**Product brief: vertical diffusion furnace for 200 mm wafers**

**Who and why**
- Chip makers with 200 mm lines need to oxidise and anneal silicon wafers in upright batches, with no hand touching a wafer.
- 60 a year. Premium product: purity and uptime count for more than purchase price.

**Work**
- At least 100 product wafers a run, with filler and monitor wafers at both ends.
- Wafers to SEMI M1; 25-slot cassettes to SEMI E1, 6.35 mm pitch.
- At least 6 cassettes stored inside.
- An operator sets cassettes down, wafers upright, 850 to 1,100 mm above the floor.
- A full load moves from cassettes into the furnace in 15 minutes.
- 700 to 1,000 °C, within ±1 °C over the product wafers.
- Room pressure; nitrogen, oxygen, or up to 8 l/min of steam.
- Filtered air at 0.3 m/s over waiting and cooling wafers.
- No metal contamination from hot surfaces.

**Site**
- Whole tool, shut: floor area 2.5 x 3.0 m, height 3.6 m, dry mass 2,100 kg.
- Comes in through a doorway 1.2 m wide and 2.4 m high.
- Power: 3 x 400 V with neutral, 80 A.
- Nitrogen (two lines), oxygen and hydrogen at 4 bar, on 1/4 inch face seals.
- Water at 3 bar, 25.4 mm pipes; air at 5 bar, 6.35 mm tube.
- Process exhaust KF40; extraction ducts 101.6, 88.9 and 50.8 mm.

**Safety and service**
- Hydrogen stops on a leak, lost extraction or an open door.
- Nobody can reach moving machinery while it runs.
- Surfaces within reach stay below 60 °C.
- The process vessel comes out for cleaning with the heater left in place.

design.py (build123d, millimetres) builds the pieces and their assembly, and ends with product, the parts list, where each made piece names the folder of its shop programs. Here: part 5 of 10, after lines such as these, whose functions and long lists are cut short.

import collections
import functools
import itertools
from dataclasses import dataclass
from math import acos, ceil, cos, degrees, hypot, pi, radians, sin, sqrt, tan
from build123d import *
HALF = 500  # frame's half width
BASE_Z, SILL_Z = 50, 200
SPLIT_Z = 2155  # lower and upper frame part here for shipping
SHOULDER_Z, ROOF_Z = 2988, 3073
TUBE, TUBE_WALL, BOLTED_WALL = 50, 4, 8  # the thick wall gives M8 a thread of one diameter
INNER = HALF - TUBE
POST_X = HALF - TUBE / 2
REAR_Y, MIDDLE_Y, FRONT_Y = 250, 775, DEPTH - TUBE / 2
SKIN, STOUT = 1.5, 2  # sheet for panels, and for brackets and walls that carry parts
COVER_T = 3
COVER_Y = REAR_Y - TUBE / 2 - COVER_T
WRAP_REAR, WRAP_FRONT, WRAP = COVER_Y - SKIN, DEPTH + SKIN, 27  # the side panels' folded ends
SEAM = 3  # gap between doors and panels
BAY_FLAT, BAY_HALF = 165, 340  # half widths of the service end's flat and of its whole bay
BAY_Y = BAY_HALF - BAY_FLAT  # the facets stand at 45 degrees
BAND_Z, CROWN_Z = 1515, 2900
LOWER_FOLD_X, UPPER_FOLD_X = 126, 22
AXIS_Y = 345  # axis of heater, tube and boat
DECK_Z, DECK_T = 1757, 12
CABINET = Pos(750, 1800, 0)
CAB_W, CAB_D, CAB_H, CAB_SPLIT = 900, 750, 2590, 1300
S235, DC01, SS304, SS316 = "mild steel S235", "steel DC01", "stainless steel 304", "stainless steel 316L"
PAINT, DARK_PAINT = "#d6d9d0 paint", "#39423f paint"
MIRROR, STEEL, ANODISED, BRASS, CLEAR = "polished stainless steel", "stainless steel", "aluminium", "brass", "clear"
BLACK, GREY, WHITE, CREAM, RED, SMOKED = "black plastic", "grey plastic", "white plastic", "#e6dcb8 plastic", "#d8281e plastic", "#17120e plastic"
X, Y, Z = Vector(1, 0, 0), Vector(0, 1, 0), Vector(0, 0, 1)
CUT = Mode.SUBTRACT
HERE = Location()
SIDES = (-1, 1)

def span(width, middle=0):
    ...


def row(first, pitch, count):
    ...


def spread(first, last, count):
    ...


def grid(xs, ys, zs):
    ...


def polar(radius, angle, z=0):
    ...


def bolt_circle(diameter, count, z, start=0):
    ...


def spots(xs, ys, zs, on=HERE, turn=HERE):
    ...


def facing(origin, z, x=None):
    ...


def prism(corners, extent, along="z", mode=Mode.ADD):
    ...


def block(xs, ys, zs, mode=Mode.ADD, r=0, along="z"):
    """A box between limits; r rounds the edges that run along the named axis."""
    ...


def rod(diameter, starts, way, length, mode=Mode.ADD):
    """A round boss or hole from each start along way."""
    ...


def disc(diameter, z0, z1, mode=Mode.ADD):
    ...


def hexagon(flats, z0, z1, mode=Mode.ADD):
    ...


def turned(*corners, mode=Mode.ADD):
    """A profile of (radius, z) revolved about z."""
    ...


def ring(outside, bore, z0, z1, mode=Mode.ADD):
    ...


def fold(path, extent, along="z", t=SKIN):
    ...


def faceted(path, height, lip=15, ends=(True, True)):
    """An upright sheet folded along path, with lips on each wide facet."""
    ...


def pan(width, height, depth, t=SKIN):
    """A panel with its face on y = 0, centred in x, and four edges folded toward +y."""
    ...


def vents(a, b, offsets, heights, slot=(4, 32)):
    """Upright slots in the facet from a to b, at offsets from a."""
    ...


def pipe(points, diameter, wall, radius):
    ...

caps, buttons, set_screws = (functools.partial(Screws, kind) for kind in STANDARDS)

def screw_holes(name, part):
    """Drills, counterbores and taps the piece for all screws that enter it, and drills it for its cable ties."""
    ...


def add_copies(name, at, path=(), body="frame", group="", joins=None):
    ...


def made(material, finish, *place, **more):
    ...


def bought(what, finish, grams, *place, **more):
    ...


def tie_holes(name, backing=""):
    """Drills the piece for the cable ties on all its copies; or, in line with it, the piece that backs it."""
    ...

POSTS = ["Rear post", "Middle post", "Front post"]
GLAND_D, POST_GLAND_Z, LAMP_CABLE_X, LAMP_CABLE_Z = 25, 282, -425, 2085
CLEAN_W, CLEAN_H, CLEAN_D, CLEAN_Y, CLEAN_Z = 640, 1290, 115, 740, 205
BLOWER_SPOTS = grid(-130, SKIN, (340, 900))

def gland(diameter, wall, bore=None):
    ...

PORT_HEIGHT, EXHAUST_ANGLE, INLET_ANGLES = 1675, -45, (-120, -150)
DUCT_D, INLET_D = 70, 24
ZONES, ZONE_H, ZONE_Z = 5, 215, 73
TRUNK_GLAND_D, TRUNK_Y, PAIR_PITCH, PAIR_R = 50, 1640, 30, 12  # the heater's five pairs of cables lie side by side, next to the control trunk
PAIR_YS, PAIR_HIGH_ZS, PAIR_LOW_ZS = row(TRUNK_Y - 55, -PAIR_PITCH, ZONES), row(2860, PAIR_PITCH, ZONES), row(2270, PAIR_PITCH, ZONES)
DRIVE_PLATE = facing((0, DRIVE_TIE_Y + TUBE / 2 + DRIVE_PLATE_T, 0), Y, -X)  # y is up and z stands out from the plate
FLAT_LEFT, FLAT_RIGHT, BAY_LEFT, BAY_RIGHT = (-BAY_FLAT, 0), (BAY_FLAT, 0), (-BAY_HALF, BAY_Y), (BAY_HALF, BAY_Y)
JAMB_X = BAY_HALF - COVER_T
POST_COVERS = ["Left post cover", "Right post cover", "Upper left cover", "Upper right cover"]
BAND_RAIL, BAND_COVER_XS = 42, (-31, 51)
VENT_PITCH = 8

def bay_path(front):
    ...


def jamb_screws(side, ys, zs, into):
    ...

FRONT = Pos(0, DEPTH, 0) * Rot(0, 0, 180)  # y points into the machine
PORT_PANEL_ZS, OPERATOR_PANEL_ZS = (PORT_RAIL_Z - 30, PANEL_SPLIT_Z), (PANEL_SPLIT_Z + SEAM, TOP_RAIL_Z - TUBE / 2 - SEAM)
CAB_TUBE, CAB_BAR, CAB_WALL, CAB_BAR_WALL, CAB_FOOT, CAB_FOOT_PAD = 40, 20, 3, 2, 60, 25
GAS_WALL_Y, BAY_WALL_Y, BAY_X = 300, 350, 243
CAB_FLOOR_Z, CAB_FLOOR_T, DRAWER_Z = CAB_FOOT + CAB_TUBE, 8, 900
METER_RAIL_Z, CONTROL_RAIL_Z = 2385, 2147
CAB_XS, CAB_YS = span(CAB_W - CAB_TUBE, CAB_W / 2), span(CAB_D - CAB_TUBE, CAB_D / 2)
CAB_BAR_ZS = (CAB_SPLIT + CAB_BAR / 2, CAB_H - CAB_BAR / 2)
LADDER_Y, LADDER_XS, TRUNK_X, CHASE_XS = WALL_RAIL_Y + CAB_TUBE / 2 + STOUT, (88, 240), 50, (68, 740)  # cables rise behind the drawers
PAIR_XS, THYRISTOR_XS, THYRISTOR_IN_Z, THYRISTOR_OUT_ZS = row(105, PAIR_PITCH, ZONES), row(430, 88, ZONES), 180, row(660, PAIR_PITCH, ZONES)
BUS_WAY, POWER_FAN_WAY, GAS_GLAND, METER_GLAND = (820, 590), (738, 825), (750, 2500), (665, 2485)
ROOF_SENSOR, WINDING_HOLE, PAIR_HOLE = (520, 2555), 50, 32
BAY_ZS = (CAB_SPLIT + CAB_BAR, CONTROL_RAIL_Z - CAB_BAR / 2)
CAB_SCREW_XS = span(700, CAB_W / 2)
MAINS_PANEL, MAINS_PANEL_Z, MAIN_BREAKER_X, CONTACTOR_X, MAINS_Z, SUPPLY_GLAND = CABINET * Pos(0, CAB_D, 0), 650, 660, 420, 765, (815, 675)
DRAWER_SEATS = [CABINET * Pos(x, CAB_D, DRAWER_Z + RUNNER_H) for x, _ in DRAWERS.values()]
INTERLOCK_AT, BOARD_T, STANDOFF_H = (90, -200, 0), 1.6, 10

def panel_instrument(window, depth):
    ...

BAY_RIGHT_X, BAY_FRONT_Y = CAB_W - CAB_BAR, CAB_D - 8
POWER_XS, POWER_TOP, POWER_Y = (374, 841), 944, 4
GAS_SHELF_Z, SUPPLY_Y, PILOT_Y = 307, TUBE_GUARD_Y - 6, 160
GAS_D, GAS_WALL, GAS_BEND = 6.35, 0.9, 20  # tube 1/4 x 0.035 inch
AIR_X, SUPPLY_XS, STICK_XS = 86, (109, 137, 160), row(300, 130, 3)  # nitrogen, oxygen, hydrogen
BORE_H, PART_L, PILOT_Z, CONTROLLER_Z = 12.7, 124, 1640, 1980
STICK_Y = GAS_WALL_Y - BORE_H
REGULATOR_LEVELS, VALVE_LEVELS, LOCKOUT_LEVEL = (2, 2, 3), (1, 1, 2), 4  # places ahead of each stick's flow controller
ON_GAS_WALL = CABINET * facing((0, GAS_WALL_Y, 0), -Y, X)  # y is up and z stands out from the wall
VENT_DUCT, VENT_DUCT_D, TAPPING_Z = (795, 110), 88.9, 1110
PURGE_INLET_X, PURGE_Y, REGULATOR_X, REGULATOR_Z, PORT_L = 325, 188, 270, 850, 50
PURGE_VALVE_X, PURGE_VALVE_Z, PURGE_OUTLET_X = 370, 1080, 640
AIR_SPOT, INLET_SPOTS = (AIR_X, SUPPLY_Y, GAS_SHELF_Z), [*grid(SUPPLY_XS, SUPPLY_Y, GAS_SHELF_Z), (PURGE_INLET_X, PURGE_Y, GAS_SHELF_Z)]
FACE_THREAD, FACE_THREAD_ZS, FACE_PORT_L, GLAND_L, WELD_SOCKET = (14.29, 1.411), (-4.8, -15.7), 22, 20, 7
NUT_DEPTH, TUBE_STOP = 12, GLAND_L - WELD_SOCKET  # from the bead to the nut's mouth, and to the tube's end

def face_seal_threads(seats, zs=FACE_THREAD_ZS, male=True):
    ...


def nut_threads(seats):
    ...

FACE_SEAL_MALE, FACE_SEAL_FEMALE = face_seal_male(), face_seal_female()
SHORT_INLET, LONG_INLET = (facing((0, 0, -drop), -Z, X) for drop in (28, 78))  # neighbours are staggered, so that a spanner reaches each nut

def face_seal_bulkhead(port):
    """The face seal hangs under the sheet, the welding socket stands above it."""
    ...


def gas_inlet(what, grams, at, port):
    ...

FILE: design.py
@gas_inlet("long bulkhead fitting", 70, INLET_SPOTS[::2], LONG_INLET)
def make_long_gas_inlet():
    with BuildPart() as part:
        face_seal_bulkhead(LONG_INLET)
    return part.part


@bought(
    "face seal 1/4 socket weld gland with female nut and nickel gasket, 316L", STEEL, 40,
    [CABINET * Pos(spot) * port for spot, port in zip(INLET_SPOTS, [LONG_INLET, SHORT_INLET] * 2)], Z * 20, threads=nut_threads([HERE]), material=SS316,
)
def make_seal_gland():
    """On each tube that ends at a face seal, and under the inlets for the building's lines"""
    with BuildPart() as part:
        add(FACE_SEAL_FEMALE)
        disc(GAS_D, GLAND_L - WELD_SOCKET, GLAND_L, CUT)
    return part.part


@bought("bulkhead union for 6.35 tube, with clamp nut", STEEL, 55, CABINET * Pos(AIR_SPOT), Z * 40, joins={"clamp": "Inlet shelf"})
def make_air_inlet():
    """Takes the building's compressed air for the valves."""
    with BuildPart() as part:
        hexagon(19, 0, 8)
        disc(15, -28, 24)
        disc(4.6, -28, 24, CUT)
        disc(GAS_D, 16, 24, CUT)
        disc(GAS_D, -28, -16, CUT)
    return part.part


# Every joint of the process gases is welded or a face seal; each tube gets its glands on the bench, and every face seal lies in an exhausted box.
GAS_WELDS = {"weld": ["Gas inlet", "Long gas inlet", "Seal gland", "Purge regulator", "Purge tee", "Purge valve"]}
GASES = ["nitrogen", "oxygen", "hydrogen", "purge"]
SUPPLIES, OUTLETS, LINES = ([f"{gas} {run}" for gas in GASES] for run in ("supply", "outlet", "line"))
FIRST_LEVELS = (*REGULATOR_LEVELS[:2], LOCKOUT_LEVEL)


def supply_path(k):
    x, z = SUPPLY_XS[k], 1440 - 35 * k
    return [
        (x, SUPPLY_Y, GAS_SHELF_Z + 16), (x, SUPPLY_Y, z), (STICK_XS[k], SUPPLY_Y, z), (STICK_XS[k], STICK_Y, z),
        (STICK_XS[k], STICK_Y, CONTROLLER_Z - (FIRST_LEVELS[k] + 0.5) * PART_L - TUBE_STOP),
    ]


@made(SS316, MIRROR, CABINET, Z * 20, joins=GAS_WELDS, group=SUPPLIES[2])
def make_hydrogen_supply():
    with BuildPart() as part:
        pipe(supply_path(2), GAS_D, GAS_WALL, GAS_BEND)
    return part.part


@made(SS316, MIRROR, CABINET, Z * 20, joins=GAS_WELDS, group=SUPPLIES[1])
def make_oxygen_supply():
    with BuildPart() as part:
        pipe(supply_path(1), GAS_D, GAS_WALL, GAS_BEND)
    return part.part


@made(SS316, MIRROR, CABINET, Z * 20, joins=GAS_WELDS, group=SUPPLIES[0])
def make_nitrogen_supply():
    with BuildPart() as part:
        pipe(supply_path(0), GAS_D, GAS_WALL, GAS_BEND)
    return part.part


AIR_PATH = [(AIR_X, y, z) for y, z in ((SUPPLY_Y, GAS_SHELF_Z + 16), (SUPPLY_Y, 1475), (PILOT_Y, 1475), (PILOT_Y, PILOT_Z - 52))]


@made(SS316, MIRROR, CABINET, Z * 2400, joins={"crimp": ["Air inlet", "Pilot valves"]})
def make_air_supply():
    with BuildPart() as part:
        pipe(AIR_PATH, GAS_D, GAS_WALL, GAS_BEND)
    return part.part


def stick_seat(k, level):
    return ON_GAS_WALL * Pos(STICK_XS[k], CONTROLLER_Z - level * PART_L, 0)


def stick_seats(levels):
    return [stick_seat(k, level) for k, level in enumerate(levels)]


STICK_PORTS = [facing((0, side * PART_L / 2, BORE_H), Y * side, X) for side in SIDES]
INLET_PORT, OUTLET_PORT = STICK_PORTS
OUTLET_NUT, SIDE_PORT = Pos(0, PART_L, 0) * INLET_PORT, facing((14 + FACE_PORT_L, 0, BORE_H), X, Y)
STICK_THREADS, OFF_STICK = face_seal_threads([INLET_PORT]) + nut_threads([OUTLET_NUT]), [Y * (NUT_DEPTH + 2), Z * 300]
add_copies("Seal gland", [seat * INLET_PORT for seat in stick_seats(FIRST_LEVELS)], Z * -20, group=SUPPLIES[:3])


def stick_part(what, finish, grams, seats, **more):
    screws = buttons(4, 10, [(-22, -25, 3), (22, 25, 3)], -Z, "Gas wall")
    return bought(f"{what}, on its mounting plate", finish, grams, seats, OFF_STICK, screws=screws, material=SS316, **more)


def stick_body(nut=True, plate=True):
    """124 from bead to bead, with a male inlet; the outlet is a nut for the next part, or a male too."""
    if plate:
        block(span(56), span(80), (0, 3))
    block(span(28), (-40, PART_L / 2 - (GLAND_L if nut else FACE_PORT_L)), (3, 26))
    rod(4.6, (0, -PART_L / 2, BORE_H), Y, PART_L, CUT)
    add([INLET_PORT * FACE_SEAL_MALE, OUTLET_NUT * FACE_SEAL_FEMALE if nut else OUTLET_PORT * FACE_SEAL_MALE])


def air_actuator():
    disc(26, 26, 44)
    disc(38, 44, 82)


@stick_part("quarter-turn diaphragm hand valve with padlock eye, 316L, face seals", STEEL, 400, stick_seat(2, LOCKOUT_LEVEL), threads=STICK_THREADS)
def make_lockout_valve():
    """Locks the hydrogen off at the tool."""
    with BuildPart() as part:
        stick_body()
        disc(26, 26, 58)
        block(span(16), (-20, 40), (58, 76), r=4)
        rod(7, (-8, 28, 67), X, 16, CUT)
        screw_holes("Lockout valve", part)
    return part.part


@stick_part("gas pressure regulator with filter and gauge, 316L, 0 to 4 bar, face seals", STEEL, 900, stick_seats(REGULATOR_LEVELS), threads=STICK_THREADS)
def make_gas_regulator():
    with BuildPart() as part:
        stick_body()
        disc(38, 26, 80)
        disc(46, 80, 104)
        screw_holes("Gas regulator", part)
    return part.part


@bought(
    "air-operated diaphragm valve, normally shut, 316L, face seals", ANODISED, 380, stick_seats(VALVE_LEVELS), OFF_STICK, threads=STICK_THREADS,
    material=SS316,
)
def make_gas_valve():
    """Its face seals carry it between regulator and flow controller."""
    with BuildPart() as part:
        stick_body(plate=False)
        air_actuator()
    return part.part


@bought(
    "air-operated diaphragm valve, normally shut, with a purge port behind its seat, 316L, face seals", ANODISED, 410, stick_seat(2, 1), OFF_STICK,
    threads=STICK_THREADS + face_seal_threads([SIDE_PORT]), material=SS316,
)
def make_block_valve():
    """The hydrogen's second seat, on a pilot of its own. From its side port the purge flushes flow controller, line and nozzle."""
    with BuildPart() as part:
        stick_body(plate=False)
        air_actuator()
        add(SIDE_PORT * FACE_SEAL_MALE)
        rod(4.6, (0, 0, BORE_H), X, 14, CUT)
    return part.part


CONTROLLER_SEATS = stick_seats([0] * len(STICK_XS))


@stick_part(
    "mass flow controller 20 l/min, normally open, 316L, 24 V, face seal 1/4 male ends", "#c8ccd4 paint", 1000, CONTROLLER_SEATS,
    threads=face_seal_threads(STICK_PORTS),
)
def make_flow_controller():
    """With its two nuts undone it lifts straight off the wall; the plate takes its standard foot (two M4, 69 by 18)."""
    with BuildPart() as part:
        stick_body(nut=False)
        block(span(30), span(76), (26, 125), r=2)
        screw_holes("Flow controller", part)
    return part.part


UNION_SPOTS, RISE_Y = grid([*STICK_XS, PURGE_OUTLET_X], STICK_Y, 0), LADDER_Y + PAIR_R
UNION_SEATS = [CABINET * Pos(x, y, CAB_H + SKIN) for x, y, _ in UNION_SPOTS]
OUTLET_Z, OUTLET_TOP = CONTROLLER_Z + PART_L / 2 + TUBE_STOP, CAB_H + SKIN + SHORT_INLET.position.Z - TUBE_STOP


@made(SS316, MIRROR, spots(STICK_XS, STICK_Y, OUTLET_Z, CABINET), Z * 20, joins=GAS_WELDS, group=OUTLETS[:3])
def make_gas_outlet():
    with BuildPart() as part:
        ring(GAS_D, GAS_D - 2 * GAS_WALL, 0, OUTLET_TOP - OUTLET_Z)
    return part.part


add_copies("Seal gland", [seat * OUTLET_PORT for seat in CONTROLLER_SEATS], Z * -20, group=OUTLETS[:3])
add_copies("Seal gland", [seat * SHORT_INLET for seat in UNION_SEATS[:3]], Z * -20, group=OUTLETS[:3])
PILOT_STATIONS = spread(45, -45, 6)


@bought(
    "pilot solenoid valve island, six stations, 24 V", GREY, 950, ON_GAS_WALL * Pos(AIR_X, PILOT_Z, 0), [Y * 10, Z * 300],
    screws=buttons(4, 10, grid(span(70), 0, 3), -Z, "Gas wall"),
)
def make_pilot_valves():
    with BuildPart() as part:
        block(span(84), span(120), (0, 3))
        block(span(40), span(120), (3, 155))
        with Locations(*grid(32, PILOT_STATIONS, 100)):
            Box(24, 15, 70)
        rod(GAS_D, (0, -60, GAS_WALL_Y - PILOT_Y), Y, 8, CUT)
        screw_holes("Pilot valves", part)
    return part.part


# The purge has a nitrogen supply of its own. Its valve opens when air or power fails, and flushes burner and tube

ELBOW_X = REGULATOR_X - PORT_L
PURGE_SUPPLY_PATH = [
    (x, PURGE_Y, z) for x, z in ((PURGE_INLET_X, GAS_SHELF_Z + 16), (PURGE_INLET_X, 725), (REGULATOR_X, 725), (REGULATOR_X, REGULATOR_Z - PORT_L + 8))
]
PURGE_RISER_PATH = [
    (ELBOW_X, PURGE_Y, REGULATOR_Z + PORT_L - 8), *grid(ELBOW_X, (PURGE_Y, STICK_Y), 1030), *grid((ELBOW_X, PURGE_VALVE_X), STICK_Y, 1195),
    (PURGE_VALVE_X, STICK_Y, PURGE_VALVE_Z + PART_L / 2 + TUBE_STOP),
]
PURGE_SEAT, TEE_Z, TEE_L, TEE_BORE = ON_GAS_WALL * Pos(PURGE_VALVE_X, PURGE_VALVE_Z, 0), CONTROLLER_Z - PART_L, 30, 3
PURGE_OUTLET_PATH = [
    (PURGE_VALVE_X, STICK_Y, PURGE_VALVE_Z - PART_L / 2 - TUBE_STOP), *grid((PURGE_VALVE_X, PURGE_OUTLET_X), STICK_Y, 965),
    (PURGE_OUTLET_X, STICK_Y, OUTLET_TOP),
]


def dial(face, radius, angle, count):
    """Ticks on an arc about the face's origin, and the needle at rest."""
    with BuildSketch(face) as ticks, PolarLocations(radius, count, 90 - angle / 2, angle, endpoint=True):
        Rectangle(5, 0.6)
    extrude(ticks.sketch, -0.3, mode=CUT)
    with BuildSketch(face) as needle:
        Rectangle(radius - 4, 1.2, rotation=90 + angle / 2, align=(Align.MIN, Align.CENTER))
        Circle(3)
    extrude(needle.sketch, 0.6)


@made(SS316, MIRROR, CABINET, [Z * 20, Y * -60], joins=GAS_WELDS)
def make_purge_supply():
    with BuildPart() as part:
        pipe(PURGE_SUPPLY_PATH, GAS_D, GAS_WALL, GAS_BEND)
    return part.part


@bought(
    "purge regulator with 72 gauge on its bracket, 0 to 4 bar", "chrome", 1300, ON_GAS_WALL * Pos(REGULATOR_X, REGULATOR_Z, 0), [Y * 50, Z * 320],
    screws=buttons(4, 10, grid(span(64), -16, 3), -Z, "Gas wall"), material=SS316,
)
def make_purge_regulator():
    height = GAS_WALL_Y - PURGE_Y
    centre, elbow, gauge = (0, 0, height), (-PORT_L, 0, height), Vector(0, 120, 100)
    with BuildPart() as part:
        block(span(80), span(50), (0, 3))
        disc(30, 3, 90)
        disc(52, 90, 135)
        disc(40, 135, 165)
        rod(12, centre, Y, 100)
        rod(72, gauge, Z, 30)
        rod(64, gauge + Z * 28, Z, 2, CUT)
        dial(Plane(gauge + Z * 28), 27, 270, 21)
        block(span(18, -PORT_L), span(18), span(18, height))
        for diameter, mode in ((16, Mode.ADD), (4.6, CUT)):
            for start, way in ((centre, -Y), (centre, -X), (elbow, Y)):
                rod(diameter, start, way, PORT_L, mode)
        for start, way in ((centre, -Y), (elbow, Y)):
            block(span(6, start[0]), span(6), span(6, height), CUT)
            rod(GAS_D, Vector(start) + way * PORT_L, -way, 8, CUT)
        screw_holes("Purge regulator", part)
    return part.part


@made(SS316, MIRROR, CABINET, Z * 20, joins=GAS_WELDS, group=OUTLETS[3])
def make_purge_outlet():
    with BuildPart() as part:
        pipe(PURGE_OUTLET_PATH, GAS_D, GAS_WALL, GAS_BEND)
        rod(TEE_BORE, (PURGE_OUTLET_X, STICK_Y, TEE_Z), -X, GAS_D, CUT)
    return part.part


@bought(
    "purge tee, 316L, bored through for 6.35 tube, branch with check valve, orifice for 2 l/min and face seal nut", STEEL, 110, stick_seat(2, 1) * SIDE_PORT,
    X * 750, group=OUTLETS[3], threads=nut_threads([HERE]), material=SS316,
)
def make_purge_tee():
    """Changes the 90 ml of the hydrogen line twenty times a minute while the purge is open."""
    run = PURGE_OUTLET_X - STICK_XS[2] - SIDE_PORT.position.X
    with BuildPart() as part:
        add(FACE_SEAL_FEMALE)
        disc(14, GLAND_L, run)
        block(span(TEE_L), span(16), span(16, run), r=3, along="x")
        disc(TEE_BORE, GLAND_L, run, CUT)
        rod(GAS_D, (-TEE_L / 2, 0, run), X, TEE_L, CUT)
    return part.part


add_copies("Seal gland", [PURGE_SEAT * INLET_PORT, UNION_SEATS[3] * SHORT_INLET], Z * -14, group=OUTLETS[3])


@stick_part("air-operated diaphragm valve, normally open, 316L, face seals", STEEL, 450, PURGE_SEAT, threads=face_seal_threads(STICK_PORTS))
def make_purge_shutoff():
    with BuildPart() as part:
        stick_body(nut=False)
        air_actuator()
        screw_holes("Purge shutoff", part)
    return part.part


@made(SS316, MIRROR, CABINET, Z * 20, joins=GAS_WELDS, group=SUPPLIES[3])
def make_purge_riser():
    with BuildPart() as part:
        pipe(PURGE_RISER_PATH, GAS_D, GAS_WALL, GAS_BEND)
    return part.part


add_copies("Seal gland", PURGE_SEAT * OUTLET_PORT, Z * -14, group=SUPPLIES[3])


@bought(
    "exhaust pressure switch 24 V", "#c8ccd4 paint", 250, ON_GAS_WALL * Pos(440, 1190, 0), Z * 320,
    screws=buttons(4, 10, grid(span(62), 0, 3), -Z, "Gas wall"),
)
def make_pressure_switch():
    with BuildPart() as part:
        block(span(74), span(30), (0, 3))
        block(span(46), span(90), (3, 80), r=4)
        screw_holes("Pressure switch", part)
    return part.part


@bought(
    "hydrogen leak detector head 24 V", STEEL, 700, ON_GAS_WALL * Pos(525, 1120, 0), Z * 320,
    screws=buttons(4, 10, grid(span(62), 0, 3), -Z, "Gas wall"),
)
def make_leak_detector():
    """Watches the open bay over the inlets."""
    with BuildPart() as part:
        block(span(74), span(30), (0, 3))
        block(span(36), span(60), (3, 60), r=4)
        rod(28, (0, -100, 40), Y, 200)
        screw_holes("Leak detector", part)
    return part.part


SENSOR_TAIL = 18


def wall_sensor(length):
    """Its head stands in the gas space, and its socket behind the wall."""
    hexagon(30, 0, 8)
    disc(28, 8, length)
    disc(GLAND_D, -SENSOR_TAIL, 0)


@bought(
    "hydrogen sensor 24 V with relay, for 85 C, trips at 0.4%, M25 with seal and clamp nut", STEEL, 180, ON_GAS_WALL * Pos(*ROOF_SENSOR),
    [Z * 100, Y * 100], joins={"clamp": "Gas wall"},
)
def make_hydrogen_sensor():
    """One right under the cabinet's roof, one in the scavenger's air in the exhaust box, and one at the top of the gas box"""
    with BuildPart() as part:
        wall_sensor(50)
        disc(20, 48, 50, CUT)
    return part.part


@made(
    DC01, PAINT, CABINET * Pos(0, 0, CAB_H), Z * 30,
    screws=buttons(3, 8, grid(CAB_SCREW_XS, CAB_YS, SKIN) + [(650, GAS_WALL_Y + 14, SKIN)], -Z, ["Cabinet bar", "Gas wall"]),
)
def make_cabinet_roof():
    with BuildPart() as part:
        block((-SKIN, CAB_W + SKIN), (0, CAB_D), (0, SKIN))
        rod(15, UNION_SPOTS, Z, SKIN, CUT)
        rod(TRUNK_GLAND_D, (TRUNK_X, RISE_Y, 0), Z, SKIN, CUT)
        block(span(ZONES * PAIR_PITCH, PAIR_XS[2]), span(PAIR_PITCH, RISE_Y), (0, SKIN), CUT, r=3)
        rod(VENT_DUCT_D + 0.6, (*VENT_DUCT, 0), Z, SKIN, CUT)
        screw_holes("Cabinet roof", part)
    return part.part


@made(SS304, MIRROR, CABINET * Pos(*VENT_DUCT, CAB_H + SKIN), Z * 20, group="vent duct")
def make_vent_duct():
    """Draws half its air from low down, and half past the gas sticks through the holes under the roof, where hydrogen would gather."""
    with BuildPart() as part:
        ring(VENT_DUCT_D, VENT_DUCT_D - 3, POWER_TOP + 60 - CAB_H, 50)
        for angle in row(0, 60, 6):
            rod(20, grid(0, 0, row(-16, -28, 3)), polar(1, angle), VENT_DUCT_D, CUT)
        rod(5, (0, 0, TAPPING_Z - CAB_H - SKIN), Y, VENT_DUCT_D, CUT)  # tapping for the pressure switch
    return part.part


@made(
    SS304, STEEL, CABINET * Pos(*VENT_DUCT, CAB_H + SKIN), Z * 70, group="vent duct",
    joins={"weld": "Vent duct"},
    screws=buttons(3, 8, bolt_circle(116, 3, 2, 90), -Z, "Cabinet roof"),
)
def make_vent_flange():
    with BuildPart() as part:
        ring(130, VENT_DUCT_D + 0.2, 0, 2)
        screw_holes("Vent flange", part)
    return part.part


@bought(
    "cable gland M50 with clamp nut", BLACK, 95,
    [
        Pos(0, TRUNK_Y, ROOF_Z + SKIN), CABINET * Pos(TRUNK_X, RISE_Y, CAB_H + SKIN), CABINET * Pos(*SUPPLY_GLAND, CAB_FLOOR_Z + CAB_FLOOR_T),
        ON_GAS_WALL * Pos(*GAS_GLAND),
    ],
    [[Z * 20]] * 3 + [[Z * 40, X * -150, Z * 100]], joins={"clamp": ["Cable tray", "Cabinet roof", "Transformer floor", "Gas wall"]},
)
def make_trunk_gland():
    with BuildPart() as part:
        gland(TRUNK_GLAND_D, CAB_FLOOR_T)
    return part.part


@bought("gas-tight cable gland M25 with clamp nut", BLACK, 22, ON_GAS_WALL * Pos(*METER_GLAND), Z * 20, joins={"clamp": "Gas wall"})
def make_meter_gland():
    with BuildPart() as part:
        gland(GLAND_D, STOUT, 11)
    return part.part


@bought(
    "split cable entry frame with five inserts and panel clamp", BLACK, 80,
    [Pos(0, PAIR_YS[2], ROOF_Z + SKIN) * Rot(0, 0, 90), CABINET * Pos(PAIR_XS[2], RISE_Y, CAB_H + SKIN)], Z * 20,
    joins={"clamp": ["Cable tray", "Cabinet roof"]},
)
def make_entry_frame():
    with BuildPart() as part:
        block(span(ZONES * PAIR_PITCH + 10), span(PAIR_PITCH + 12), (0, 17), r=5)
        block(span(ZONES * PAIR_PITCH), span(PAIR_PITCH), (-5, 0), r=3)
        rod(2 * PAIR_R + 2, grid(row(-2 * PAIR_PITCH, PAIR_PITCH, ZONES), 0, -5), Z, 22, CUT)
    return part.part


BRIDGE_Z, BRIDGE_XS, BRIDGE_YS = 3210, (780, 1000), (1440, 1660)
BRIDGE_LEG_X, BRIDGE_RISER_Y = 36, CABINET.position.Y + GAS_WALL_Y + 26
GIRDER_XS, GIRDER_YS, GIRDER_FOOT_X = (50, BRIDGE_XS[1] - 10), (1478, 1665), HALF - 8
GIRDER_H = BRIDGE_Z - COVER_T - ROOF_Z - SKIN


@made(
    DC01, PAINT, Pos(0, 0, ROOF_Z + SKIN), Z * 50, group="bridge",
    screws=caps(6, 20, [(POST_X, 1460, STOUT), *grid((80, 420), FRONT_Y, STOUT)], -Z, ["Long top rail", "Top tie"], "Cable tray"),
)
def make_bridge_girder():
    """A hat section, bolted to the roof's frame, that stands out under the bridge's corner"""
    (y0, y1), tip = GIRDER_YS, GIRDER_XS[1]
    with BuildPart() as part:
        fold([(y0 - 35, 0), (y0, 0), (y0, GIRDER_H - STOUT), (y1, GIRDER_H - STOUT), (y1, 0), (y1 + 45, 0)], GIRDER_XS, "x", STOUT)
        prism([(GIRDER_FOOT_X, -1), (tip, -1), (tip, GIRDER_H - 45), (GIRDER_FOOT_X, 22, 5)], (y0 - 50, y1 + 50), "y", CUT)
        tie_holes("Cable bridge", "Bridge girder")
        screw_holes("Bridge girder", part)
    return part.part


@made(
    DC01, PAINT, HERE, Z * 50, group="bridge", joins={"weld": "Bridge girder"},
    screws=buttons(4, 10, grid((BRIDGE_XS[0] + 30, BRIDGE_XS[1] - 30), BRIDGE_RISER_Y - 14, CAB_H + SKIN + COVER_T), -Z, "Gas wall", "Cabinet roof"),
)
def make_cable_bridge():
    """Leads the cables from roof to roof"""
    (x0, x1), (y0, y1), leg, riser, top, t = BRIDGE_XS, BRIDGE_YS, BRIDGE_LEG_X, BRIDGE_RISER_Y, BRIDGE_Z, COVER_T
    with BuildPart() as part:
        fold([(riser - 30, CAB_H + SKIN), (riser, CAB_H + SKIN), (riser, top), (y0, top)], BRIDGE_XS, "x", t)
        fold([(x1, top), (leg, top), (leg, top - 30)], BRIDGE_YS, "y", t)
        fold([(x1, top - t), (x1 + 10, top - t), (x1 + 10, top + 30)], (y0 + 10, riser - 20), "y", t)
        fold([(y0 - 10, top + 30), (y0 - 10, top - t), (y0, top - t)], (leg + 20, x1 - 10), "x", t)
        screw_holes("Cable bridge", part)
    return part.part


@bought(
    "copper-plated steel earth weld stud M8 with nut and washers", BRASS, 18,
    [
        MAINS_PANEL * facing((810, 0, 720), -Y, X), CABINET * facing((280, GAS_WALL_Y + STOUT, 2470), Y, -X), DRIVE_PLATE * Pos(90, 2850, 0),
        MAINS_PANEL * facing((780, 0, 820), -Y, X), DRAWER_SEATS[0] * Pos(30, -275, SKIN), CABINET * facing((835, GAS_WALL_Y + STOUT, 700), Y, -X),
    ],
    [[Z * 30]] * 5 + [[Z * 30, Y * -200, Z * 600]], ["frame"] * 4 + ["breaker drawer", "frame"],
    group=["mains panel", "", "", "mains panel", "breaker drawer", ""],
    joins={"weld": ["Mains panel", "Gas wall", "Drive plate", "Breaker tray"]},
)
def make_earth_stud():
    with BuildPart() as part:
        disc(20, 0, 6)
        disc(8, 6, 24)
        hexagon(13, 10, 16.5)
    return part.part


# ---- Hinges and doors ----

PIN_LIFT, LEAF_W, LEAF_H, LEAF_T = 3, 16, 50, 1.5
LOWER_DOOR_ZS, UPPER_DOOR_ZS = (SILL_Z + 6, BAND_Z - SEAM), (DECK_Z + SEAM, CROWN_Z - SEAM)
LOWER_HINGE_ZS, UPPER_HINGE_ZS, GAS_HINGE_ZS = spread(280, 1424, 3), spread(1846, 2814, 3), [1503, 2198]
FRONT_DOOR_ZS, DRIVE_DOOR_ZS = (SILL_Z + SEAM, PORT_PANEL_ZS[0] - SEAM), (SPLIT_Z + TUBE + SEAM, ROOF_Z - TUBE - SEAM)
GAS_DOOR_ZS = BAY_ZS[0] + 2, METER_RAIL_Z - 12
JAMB_PIN = (BAY_HALF + PIN_LIFT, BAY_Y - PIN_LIFT * tan(pi / 8))


@dataclass
class HingeLine:
    door: str
    on: str
    pin: Location  # z along the pin, opening is positive; x along the fixed leaf; y into the frame
    heights: list
    opens: int
    kink: int = 0  # angle between the two leaves' seats
    shuts: int = 0

    @property
    def seats(self):
        return [Pos(0, 0, z) * self.pin for z in self.heights]


FRAME_HINGES = [
    HingeLine("lower door", "frame", facing((*JAMB_PIN, 0), Z, Y), LOWER_HINGE_ZS, 53, -45),
    HingeLine("upper door", "frame", facing((*JAMB_PIN, 0), Z, Y), UPPER_HINGE_ZS, 141, -45),
    HingeLine("front door", "frame", FRONT * Pos(INNER - 1, -PIN_LIFT, 0), [300, 660], 183),
    HingeLine("drive door", "frame", FRONT * Pos(INNER - 1, -PIN_LIFT, 0), [2330, 2880], 183),
    HingeLine("left gas door", "frame", CABINET * facing((CAB_BAR + 1, -PIN_LIFT, 0), -Z, -X), GAS_HINGE_ZS, 129),
    HingeLine("right gas door", "frame", CABINET * Pos(CAB_W - CAB_BAR - 1, -PIN_LIFT, 0), GAS_HINGE_ZS, 185),
    HingeLine("control door", "frame", CABINET * facing((BAY_X + 1, CAB_D + PIN_LIFT, 0), Z, -X), [1450, 2003], 181),
]
FOLD_HINGES = [
    HingeLine("lower fold", "lower door", Pos(LOWER_FOLD_X, -PIN_LIFT, 0), LOWER_HINGE_ZS, 176, shuts=-6),
    HingeLine("upper fold", "upper door", Pos(UPPER_FOLD_X, -PIN_LIFT, 0), UPPER_HINGE_ZS, 182, shuts=-6),
]
HINGE = "stainless weld-on butt hinge 50 x 32, with loose pin"  # welded on with the doors trial-hung, and parted for painting


def hinge_leaf(lines, into):
    at, bodies = [seat for line in lines for seat in line.seats], [line.on for line in lines for _ in line.heights]
    return bought(HINGE, STEEL, 16, at, Y * -30, bodies, joins={"weld": into})


def hinge_wing(lines, doors):
    at, bodies = [seat * Rot(0, 0, line.kink) for line in lines for seat in line.seats], [line.door for line in lines for _ in line.heights]
    return bought(HINGE, STEEL, 11, at, (), bodies, joins={"weld": doors})


def right_leaf(fold_x, zs):
    faceted([(fold_x + 1, 15), (fold_x + 1, 0), FLAT_RIGHT, (BAY_HALF - 2, BAY_Y - 2), (BAY_HALF - 12, BAY_Y + 8)], zs[1] - zs[0])


def latch_section(play=0):
    """Two flats keep the latch from turning in its door."""
    with BuildSketch(mode=Mode.PRIVATE) as section:
        Circle((LATCH_HOLE + play) / 2)
        Rectangle(LATCH_FLATS + play, 2 * LATCH_HOLE, mode=Mode.INTERSECT)
    return section.sketch


def left_leaf(fold_x, zs):
    faceted([(12 - BAY_HALF, BAY_Y + 8), (2 - BAY_HALF, BAY_Y - 2), FLAT_LEFT, (fold_x - 1, 0), (fold_x - 1, 15)], zs[1] - zs[0])


LOWER_DOOR, UPPER_DOOR = Pos(0, 0, LOWER_DOOR_ZS[0]), Pos(0, 0, UPPER_DOOR_ZS[0])
DOOR_VENT_ZS = row(60, 40, 10)
WINDOW_X, WINDOW_ZS, WINDOW_SIZE = -28, (650, 1197), (190, 438)
CUT_OUT_X, CUT_OUT_Z = -41, 2072
LATCH_AT, LATCH_HOLE, LATCH_FLATS, LATCH_SQUARE = (-39, 0, 1485), 19, 16, 8
PANE_T, PANE_R, PANE_LAP, GAS_CATCH_XS = 3.3, 4, 12, span(80, CAB_W / 2)
CATCH_SEATS = [
    Pos(-100, 15, SILL_Z + SKIN),
    Pos(UPPER_FOLD_X, 15, DECK_Z),
    *spots(80 - INNER, 20, (SILL_Z, SPLIT_Z + TUBE), FRONT),
    CABINET * Pos(GAS_CATCH_XS[0], 18, BAY_ZS[0]),
    CABINET * Pos(BAY_RIGHT_X - 60, CAB_D - 14, BAY_ZS[0] + SKIN) * Rot(0, 0, 180),
    CABINET * Pos(GAS_CATCH_XS[1], 18, BAY_ZS[0]),
    facing((-JAMB_X, BAY_Y + 8, CUT_OUT_Z + 40), X, -Z),
]


@bought(
    "magnetic door catch with coded safety switch, 24 V", GREY, 25, CATCH_SEATS, Y * -30,
    screws=buttons(3, 8, grid(span(40), 12, 4), -Z, ["Sill", "Heater deck", "Base end beam", "Floor beam", "Cabinet bar", "Left post cover"], "Bay shelf"),
)
def make_door_catch():
    """Stops and holds its door, and tells the interlock when it opens"""
    with BuildPart() as part:
        block(span(50), (0, 18), (0, 4))
        block(span(50), (0, 7), (0, 14))
        block(span(30), (0, 18), (0, 14))
        screw_holes("Door catch", part)
    return part.part


@made(DC01, PAINT, LOWER_DOOR, Y * -100, "lower door")
def make_lower_right_leaf():
    with BuildPart() as part:
        right_leaf(LOWER_FOLD_X, LOWER_DOOR_ZS)
        screw_holes("Lower right leaf", part)
    return part.part


@made(DC01, PAINT, UPPER_DOOR, Y * -100, "upper door")
def make_upper_right_leaf():
    with BuildPart() as part:
        right_leaf(UPPER_FOLD_X, UPPER_DOOR_ZS)
        vents((0, 0), FLAT_RIGHT, row(55, VENT_PITCH, 13), DOOR_VENT_ZS)
        vents(FLAT_RIGHT, BAY_RIGHT, row(28, VENT_PITCH, 16), DOOR_VENT_ZS)
        screw_holes("Upper right leaf", part)
    return part.part


@made(DC01, PAINT, FRONT * Pos(0, 0, FRONT_DOOR_ZS[0]), Y * -30, "front door")
def make_front_door():
    with BuildPart() as part:
        pan(2 * INNER - 5, FRONT_DOOR_ZS[1] - FRONT_DOOR_ZS[0], 20)
        screw_holes("Front door", part)
    return part.part


@made(DC01, PAINT, FRONT * Pos(0, 0, DRIVE_DOOR_ZS[0]), Y * -30, "drive door")
def make_drive_door():
    with BuildPart() as part:
        pan(2 * INNER - 5, DRIVE_DOOR_ZS[1] - DRIVE_DOOR_ZS[0], 20)
        vents((0, 0), (1, 0), spread(-300, 300, 31), (120,), (8, 90))
        screw_holes("Drive door", part)
    return part.part


GAS_DOOR_W = (CAB_W - 2 * CAB_BAR) / 2 - 3.5
GAS_WINDOW = span(114, -110), span(94, 529)


@made(DC01, PAINT, CABINET * Pos(CAB_BAR + 2 + GAS_DOOR_W / 2, 0, GAS_DOOR_ZS[0]), Y * -30, "left gas door")
def make_left_gas_door():
    with BuildPart() as part:
        pan(GAS_DOOR_W, GAS_DOOR_ZS[1] - GAS_DOOR_ZS[0], 18)
    return part.part


RIGHT_GAS_DOOR = CABINET * Pos(CAB_W - CAB_BAR - 2 - GAS_DOOR_W / 2, 0, GAS_DOOR_ZS[0])


@made(DC01, PAINT, RIGHT_GAS_DOOR, Z * 100, "right gas door", group="right gas door")
def make_right_gas_door():
    with BuildPart() as part:
        pan(GAS_DOOR_W, GAS_DOOR_ZS[1] - GAS_DOOR_ZS[0], 18)
        block(GAS_WINDOW[0], (0, SKIN), GAS_WINDOW[1], CUT)
    return part.part


CONTROL_DOOR_W, CONTROL_DOOR_Z = BAY_RIGHT_X - BAY_X - 8, BAY_ZS[0] + 4
CONTROL_DOOR = CABINET * Pos((BAY_X + BAY_RIGHT_X) / 2, CAB_D, CONTROL_DOOR_Z) * Rot(0, 0, 180)
DOOR_WINDOWS = [((-32, 222), (447, 619)), ((-290, -212), (447, 570)), ((-290, -122), (47, 414))]
DOOR_DISPLAY, DOOR_BUTTONS = ((-152, -70), (473, 564)), grid(row(-81, 36, 3), 0, 63)
MIMIC_AT, MIMIC_SIZE = (104, 0, 243), (200, 60)
MIMIC_HOLES = grid(span(MIMIC_SIZE[0] - 10), span(MIMIC_SIZE[1] - 10), 0)
MIMIC_LAMP_XS, MIMIC_LAMP_YS, MIMIC_HEADER_X = spread(-75, 75, 6), span(24), 90
MIMIC_LAMPS = [(MIMIC_AT[0] + x, 0, MIMIC_AT[2] + y) for x in MIMIC_LAMP_XS for y in MIMIC_LAMP_YS]
MIMIC_PINS = ["0V" if pin in (7, 8) else f"LAMP{pin}" for pin in range(1, 15)]
MIMIC_SEAT = facing(MIMIC_AT, Y, X)


@made(DC01, DARK_PAINT, CONTROL_DOOR, Z * 100, "control door", group="control door")
def make_control_door():
    with BuildPart() as part:
        pan(CONTROL_DOOR_W, BAY_ZS[1] - BAY_ZS[0] - 8, 14)
        for xs, zs in [*DOOR_WINDOWS, DOOR_DISPLAY]:
            block(xs, (0, SKIN), zs, CUT)
        rod(16, DOOR_BUTTONS, Y, SKIN, CUT)
        rod(8, MIMIC_LAMPS, Y, SKIN, CUT)
        rod(4.2, [tuple((MIMIC_SEAT * Pos(hole)).position) for hole in MIMIC_HOLES], Y, SKIN, CUT)
    return part.part


@made(DC01, PAINT, LOWER_DOOR, Y * -300, "lower fold", group="window leaf")
def make_lower_left_leaf():
    with BuildPart() as part:
        left_leaf(LOWER_FOLD_X, LOWER_DOOR_ZS)
        for z in WINDOW_ZS:
            block(span(WINDOW_SIZE[0], WINDOW_X), (0, SKIN), span(WINDOW_SIZE[1], z - LOWER_DOOR_ZS[0]), CUT, r=2, along="y")
        extrude(facing(Vector(LATCH_AT) - Z * LOWER_DOOR_ZS[0], -Y, X) * latch_section(0.2), SKIN, dir=Y, mode=CUT)
    return part.part


@made(DC01, PAINT, UPPER_DOOR, Y * -300, "upper fold")
def make_upper_left_leaf():
    with BuildPart() as part:
        left_leaf(UPPER_FOLD_X, UPPER_DOOR_ZS)
        block((-HALF, CUT_OUT_X), (-1, COVER_Y), (0, CUT_OUT_Z - UPPER_DOOR_ZS[0]), CUT)
        vents(FLAT_LEFT, BAY_LEFT, row(16, VENT_PITCH, 8) + row(86, VENT_PITCH, 8), DOOR_VENT_ZS[-2:])
        vents(FLAT_LEFT, FLAT_RIGHT, row(38, VENT_PITCH, 16), DOOR_VENT_ZS[-2:])
    return part.part


@hinge_leaf(
    FRAME_HINGES + FOLD_HINGES,
    ["Right post cover", "Upper right cover", "Front post", "Roof post", "Cabinet upright", "Door mullion", "Lower right leaf", "Upper right leaf"],
)
def make_hinge_leaf():
    with BuildPart() as part:
        block((3.3, LEAF_W), (PIN_LIFT - LEAF_T, PIN_LIFT), span(LEAF_H))
        for zs in ((-LEAF_H / 2, -10.05), (10.05, LEAF_H / 2)):
            disc(5.8, *zs)
            block((0, 4), (PIN_LIFT - LEAF_T, PIN_LIFT), zs)
        disc(3, *span(LEAF_H))
    return part.part


@hinge_wing(
    FRAME_HINGES + FOLD_HINGES,
    [f"{level} {side} leaf" for level in ("Lower", "Upper") for side in ("right", "left")]
    + ["Front door", "Drive door", "Left gas door", "Right gas door", "Control door"],
)
def make_hinge_wing():
    with BuildPart() as part:
        block((-LEAF_W, -3.3), (PIN_LIFT - LEAF_T, PIN_LIFT), span(LEAF_H))
        block((-4, 0), (PIN_LIFT - LEAF_T, PIN_LIFT), span(20))
        disc(5.8, *span(20))
        disc(3.06, *span(20), CUT)
    return part.part

@made("borosilicate glass 3.3", "#17120e glass", spots(WINDOW_X, SKIN, WINDOW_ZS), Y * 20, "lower fold", joins={"glue": "Lower left leaf"}, group="window leaf")
def make_door_window():
    """Faces the hot boat. It has a dark heat-reflecting film, and is bedded in silicone."""
    with BuildPart() as part:
        block(span(WINDOW_SIZE[0] + 2 * PANE_LAP), (0, PANE_T), span(WINDOW_SIZE[1] + 2 * PANE_LAP), r=PANE_R, along="y")
    return part.part


@made(DC01, PAINT, Pos(WINDOW_X, SKIN, 0), Y * 20, "lower fold", joins={"weld": "Lower left leaf"}, group="window leaf")
def make_window_retainer():
    """Holds both panes against the leaf"""
    edge = WINDOW_SIZE[0] / 2 + PANE_LAP
    half = [(edge + 1, PANE_T + 0.2), (edge + 9, 0), (edge + 25, 0)]
    with BuildPart() as part:
        fold([(-x, y) for x, y in half[::-1]] + half, span(WINDOW_ZS[1] - WINDOW_ZS[0] + WINDOW_SIZE[1] + 50, sum(WINDOW_ZS) / 2), t=1)
        for z in WINDOW_ZS:
            block(span(WINDOW_SIZE[0]), (0, 10), span(WINDOW_SIZE[1], z), CUT, r=2, along="y")
    return part.part


@made(
    "acrylic", CLEAR, RIGHT_GAS_DOOR * Pos(sum(GAS_WINDOW[0]) / 2, SKIN, sum(GAS_WINDOW[1]) / 2), Y * 20, "right gas door",
    joins={"glue": "Right gas door"}, group="right gas door",
)
def make_gas_window():
    with BuildPart() as part:
        block(span(138), (0, 3), span(118), r=4, along="y")
    return part.part


LATCH = "quarter-turn lever latch with clamp nut"


@bought(LATCH, "chrome", 30, facing(LATCH_AT, -Y, X), Z * 50, "lower fold", joins={"clamp": "Lower left leaf"}, group="window leaf")
def make_latch_case():
    with BuildPart() as part:
        extrude(latch_section(), -15)
        disc(26, 0, 4)
        disc(12.06, -15, 4, CUT)
    return part.part


@bought(LATCH, "#3a3830 steel", 45, facing(LATCH_AT, -Y, X), (), "latch", group="window leaf")
def make_latch_lever():
    with BuildPart() as part:
        disc(12, -17, 5)
        block(span(LATCH_SQUARE), span(LATCH_SQUARE), (-19.8, -17), r=1)
        prism([(-10, 4, 5), (6, 11, 5), (28, -36, 4), (17, -41, 4)], (4.05, 14))
        screw_holes("Latch lever", part)
    return part.part


@made(
    SS304, STEEL, facing(LATCH_AT, -Y, X) * Pos(0, 0, -17), Z * -20, "latch",
    screws=caps(6, 20, [(0, 0, -COVER_T)], Z, "Latch lever"), group="window leaf",
)
def make_latch_tongue():
    with BuildPart() as part:
        block(span(18), (-9, 44), (-COVER_T, 0), r=4)
        block(span(LATCH_SQUARE + 0.2), span(LATCH_SQUARE + 0.2), (-COVER_T, 0), CUT, r=1)
        screw_holes("Latch tongue", part)
    return part.part


@made(
    DC01, PAINT, Pos(0, 0, BAND_Z), Y * -260,
    screws=[jamb_screws(-1, (188, 206), BAND_RAIL / 2, "Band"), jamb_screws(1, 197, (BAND_RAIL / 2, 200), "Band")],
)
def make_band():
    with BuildPart() as part:
        faceted(bay_path(215), DECK_Z - BAND_Z)
        block((-HALF, BAND_COVER_XS[1] - 20), (-1, COVER_Y), (BAND_RAIL, DECK_Z), CUT)
        rod(DUCT_D + 1, (0, AXIS_Y, PORT_HEIGHT - BAND_Z), polar(1, EXHAUST_ANGLE), HALF, CUT)
        screw_holes("Band", part)
    return part.part


@made(DC01, PAINT, Pos(0, 0, BAND_Z), Y * -30, screws=buttons(3, 8, grid(BAND_COVER_XS[1] - 10, -SKIN, (BAND_RAIL + 20, 220)), Y, "Band"))
def make_band_cover():
    with BuildPart() as part:
        block(BAND_COVER_XS, (-SKIN, 0), (BAND_RAIL, DECK_Z - BAND_Z - 3))
        screw_holes("Band cover", part)
    return part.part


@bought(
    "bow handle 100", "chrome", 70, [FRONT * facing((45 - INNER, 0, z), -Y, X) for z in (660, 2330)], Z * 50, ["front door", "drive door"],
    screws=buttons(3, 8, grid(0, span(124), 3), -Z, ["Front door", "Drive door"]),
)
def make_door_handle():
    with BuildPart() as part:
        block(span(12), span(136), (0, 3))
        block(span(12), span(108), (-20, 32), r=10, along="x")
        block(span(12), span(92), (-20, 25), CUT, r=5, along="x")
        block(span(12), span(136), (-20, 0), CUT)
        screw_holes("Door handle", part)
    return part.part


@bought(
    "process timer display, with panel clamp", WHITE, 260, CONTROL_DOOR * Pos(0, 2, 0) * Rot(0, 0, 180), Y * 70, "control door",
    joins={"clamp": "Control door"}, group="control door",
)
def make_door_display():
    with BuildPart() as part:
        panel_instrument(((-DOOR_DISPLAY[0][1], -DOOR_DISPLAY[0][0]), DOOR_DISPLAY[1]), 35)
    return part.part


@bought(
    "push button 16, with panel clamp", WHITE, 10, [CONTROL_DOOR * facing(spot, -Y) for spot in DOOR_BUTTONS], Z * 40, "control door",
    joins={"clamp": "Control door"}, group="control door",
)
def make_door_button():
    with BuildPart() as part:
        turned((0, -28), (8, -28), (8, 0), (11, 0), (11, 5), (8, 5), (8, 8), (0, 8))
    return part.part


TIE_BAR_XS, TIE_BAR_Z, TIE_BAR_H, TIE_BAR_W, TIE_ARM_X, TIE_ARM_L = (335, 665), 1450, 12, 30, 630, 270


@made(DC01, DARK_PAINT, CABINET * Pos(0, CAB_D - SKIN, TIE_BAR_Z), Y * -20, "control door", joins={"weld": "Control door"}, group="control door")
def make_door_tie_bar():
    """Holds the door's wires where they cross the hinge"""
    (left, right), top = TIE_BAR_XS, SKIN - TIE_BAR_H
    with BuildPart() as part:
        fold([(right, 0), (right, top), (left, top), (left, 0)], span(TIE_BAR_W))
        fold([(top, 0), (top, TIE_ARM_L), (0, TIE_ARM_L)], span(TIE_BAR_W, TIE_ARM_X), "x")
        tie_holes("Door tie bar")
    return part.part


add_copies(
    "Standoff", [CONTROL_DOOR * MIMIC_SEAT * Pos(hole) for hole in MIMIC_HOLES], Z * -20, "control door", "control door", {"press": "Control door"}
)


@made(
    "FR4", "#a88a1c plastic", CONTROL_DOOR * MIMIC_SEAT * Pos(0, 0, STANDOFF_H), Z * 20, "control door",
    screws=buttons(3, 8, [(x, y, BOARD_T) for x, y, _ in MIMIC_HOLES], -Z, ()), group="control door",
)
def make_mimic_board():
    """Its lamps show through the door which gas valves are open; the sequencer drives them by way of the relay block's ribbon socket."""
    with BuildPart() as part:
        block(span(MIMIC_SIZE[0]), span(MIMIC_SIZE[1]), (0, BOARD_T))
        screw_holes("Mimic board", part)
    return part.part


METER_PANEL = CABINET * Pos(0, -SKIN, 0)
METER_XS, METER_Z, METER_SIZE = row(151, 109.5, ZONES), 2522, (88, 56)
READOUT_XS, READOUT_Z, READOUT_SIZE = row(246, 76, 4), 2447, (40, 18)
VOLTMETER, PANEL_CATCH = ((101, 192), (2431, 2467)), ((832, 861), (2438, 2504))


@made(DC01, PAINT, METER_PANEL, Y * -30, screws=buttons(3, 8, grid((60, 750), 0, (METER_RAIL_Z + 4, CAB_BAR_ZS[1] - 4)), Y, "Cabinet bar"))
def make_meter_panel():
    with BuildPart() as part:
        block((CAB_BAR + 2, CAB_W - CAB_BAR - 2), (0, SKIN), (METER_RAIL_Z - 2, CAB_BAR_ZS[1] + 2))
        vents((0, 0), (1, 0), METER_XS, [METER_Z], METER_SIZE)
        vents((0, 0), (1, 0), READOUT_XS, [READOUT_Z], READOUT_SIZE)
        for xs, zs in (VOLTMETER, PANEL_CATCH):
            block(xs, (0, SKIN), zs, CUT)
        screw_holes("Meter panel", part)
    return part.part


def meter(what, finish, grams, xs, z):
    return bought(f"{what}, with panel clamp", finish, grams, spots(xs, 2, z, METER_PANEL, Rot(0, 0, 180)), Y * 70, joins={"clamp": "Meter panel"})


@meter("zone ammeter 0 to 200 A", "#5a6c74 plastic", 180, METER_XS, METER_Z)
def make_ammeter():
    with BuildPart() as part:
        panel_instrument(map(span, METER_SIZE), 45)
        block(span(METER_SIZE[0] - 10), (4, 5), span(METER_SIZE[1] - 10), CUT)
        dial(Plane((0, 4, -18), x_dir=-X, z_dir=Y), 36, 90, 21)
    return part.part


@meter("gas flow readout", "#3a1418 plastic", 35, READOUT_XS, READOUT_Z)
def make_flow_readout():
    """One for each flow controller, and one for their sum."""
    with BuildPart() as part:
        panel_instrument(map(span, READOUT_SIZE), 45)
    return part.part


@meter("digital voltmeter", BLACK, 130, sum(VOLTMETER[0]) / 2, sum(VOLTMETER[1]) / 2)
def make_voltmeter():
    with BuildPart() as part:
        panel_instrument([span(high - low) for low, high in VOLTMETER], 45)
    return part.part


@meter("flush pull", "#3a3830 steel", 60, sum(PANEL_CATCH[0]) / 2, sum(PANEL_CATCH[1]) / 2)
def make_flush_pull():
    with BuildPart() as part:
        panel_instrument([span(high - low) for low, high in PANEL_CATCH], 12)
    return part.part


# ---- The cabinet's covers, fitted after the wiring ----


@made(DC01, PAINT, CABINET * Pos(0, CAB_D, 0), Y * 30, screws=buttons(4, 10, grid(CAB_XS, SKIN, (160, 580)), -Y, "Cabinet post"))
def make_transformer_cover():
    with BuildPart() as part:
        block((6, CAB_W - 6), (0, SKIN), (CAB_FOOT + 10, MAINS_PANEL_Z - SEAM), r=3, along="y")
        vents((0, 0), (1, 0), row(150, 20, 31), (200, 560), (8, 90))
        screw_holes("Transformer cover", part)
    return part.part


@made(
    DC01, PAINT, CABINET * Pos(0, CAB_D, 0), Y * 30,
    screws=buttons(3, 8, grid((200, 840), SKIN, (CONTROL_RAIL_Z + 4, CAB_BAR_ZS[1])), -Y, "Cabinet bar"),
)
def make_head_panel():
    with BuildPart() as part:
        block((150, CAB_W - 2), (0, SKIN), (CONTROL_RAIL_Z - 2, CAB_H - 2))
        screw_holes("Head panel", part)
    return part.part



PANEL_L, PANEL_Y = WRAP_FRONT - WRAP_REAR, (WRAP_FRONT + WRAP_REAR) / 2
TIER_ZS = (160, 1530, SPLIT_Z, ROOF_Z + SKIN)
ACCESS_YS, ACCESS_ZS = (430, 1180), (1545, 2120)
GAS_BOX_Z, GAS_BOX_W, GAS_BOX_L = 2495, 155, 309
RIGHT_SIDE, LEFT_SIDE = (Pos(0, PANEL_Y, 0) * Rot(0, 0, turn) * Pos(HALF + SKIN, 0, 0) for turn in (0, 180))


def side_panel(zs, far_wrap=WRAP):
    near, far = span(PANEL_L)
    fold([(-WRAP, near), (0, near), (0, far), (-far_wrap, far)], zs)


def wrap_screws(zs, posts):
    return [buttons(4, 10, grid(-14.5, side * PANEL_L / 2, zs), Y * -side, posts, POST_COVERS) for side in SIDES]


LOWER_SCREW_ZS = (280, 846, 1470)
INTAKE_YS, INTAKE_ZS = (425, 700), (265, 1435)


def lower_tier():
    side_panel((TIER_ZS[0], TIER_ZS[1] - 0.5))
    for y in span(PANEL_L):
        block((-WRAP, 0), span(10, y), (TIER_ZS[0], SILL_Z + SEAM), CUT)


@made(DC01, PAINT, LEFT_SIDE, X * 60, screws=wrap_screws(LOWER_SCREW_ZS, POSTS))
def make_lower_side_panel():
    with BuildPart() as part:
        lower_tier()
        screw_holes("Lower side panel", part)
    return part.part


@made(DC01, PAINT, RIGHT_SIDE, X * 60, screws=wrap_screws(LOWER_SCREW_ZS, POSTS), group="intake")
def make_intake_panel():
    """The side blowers draw 0.28 m3/s of room air through its 0.14 m2 of slots."""
    with BuildPart() as part:
        lower_tier()
        vents((0, -PANEL_Y), (0, 0), row(INTAKE_YS[0] + 22, 11, 22), row(INTAKE_ZS[0] + 85, 125, 9), (6, 115))
        screw_holes("Intake panel", part)
    return part.part


@bought(
    "magnet-frame prefilter 275 x 1170 x 50, G4 mat, with foam seal", GREY, 900, Pos(HALF, 0, 0), X * -40, group="intake",
    joins={"magnet": "Intake panel"},
)
def make_prefilter():
    """Its frame seals on the clean air case, so that the blowers draw nothing from the wafer space. The mat is drawn as slots"""
    (y0, y1), (z0, z1) = INTAKE_YS, INTAKE_ZS
    with BuildPart() as part:
        block((-TUBE, 0), INTAKE_YS, INTAKE_ZS)
        block((-TUBE, -10), (y0 + 10, y1 - 10), (z0 + 10, z1 - 10), CUT)
        with Locations(*grid(0, row(y0 + 22, 11, 22), (z0 + z1) / 2)):
            Box(20, 8, z1 - z0 - 40, mode=CUT)
        for _, _, z in BLOWER_SPOTS:  # the blowers' cables
            block((-TUBE, -15), (y1 - 10, y1), span(50, CLEAN_Z + z + 10), CUT)
    return part.part


MIDDLE_TIER, MIDDLE_SCREW_ZS = (TIER_ZS[1] + 0.5, SPLIT_Z - 2), (1580, 1765, 1960, 2130)


@made(DC01, PAINT, RIGHT_SIDE, X * 60, screws=wrap_screws(MIDDLE_SCREW_ZS, POSTS))
def make_right_middle_panel():
    with BuildPart() as part:
        side_panel(MIDDLE_TIER)
        screw_holes("Right middle panel", part)
    return part.part


@made(DC01, PAINT, LEFT_SIDE, X * 60, screws=wrap_screws(MIDDLE_SCREW_ZS, POSTS))
def make_left_middle_panel():
    with BuildPart() as part:
        side_panel(MIDDLE_TIER)
        block((-SKIN, 0), (PANEL_Y - ACCESS_YS[1] + 25, PANEL_Y - ACCESS_YS[0] - 25), (ACCESS_ZS[0] + 25, ACCESS_ZS[1] - 25), CUT, r=10, along="x")
        screw_holes("Left middle panel", part)
    return part.part


@made(
    DC01, PAINT, Pos(-HALF - SKIN, 0, 0), X * -40,
    screws=buttons(
        3, 8, grid(-COVER_T, spread(ACCESS_YS[0] + 12, ACCESS_YS[1] - 12, 2), spread(ACCESS_ZS[0] + 90, ACCESS_ZS[1] - 45, 3)), X, "Left middle panel"
    ),
)
def make_access_cover():
    with BuildPart() as part:
        block((-COVER_T, 0), ACCESS_YS, ACCESS_ZS, r=4, along="x")
        screw_holes("Access cover", part)
    return part.part


UPPER_TIER, UPPER_SCREW_ZS, TOP_SCREW_Z = (SPLIT_Z + 2, TIER_ZS[3]), (2190, 2440), 2910
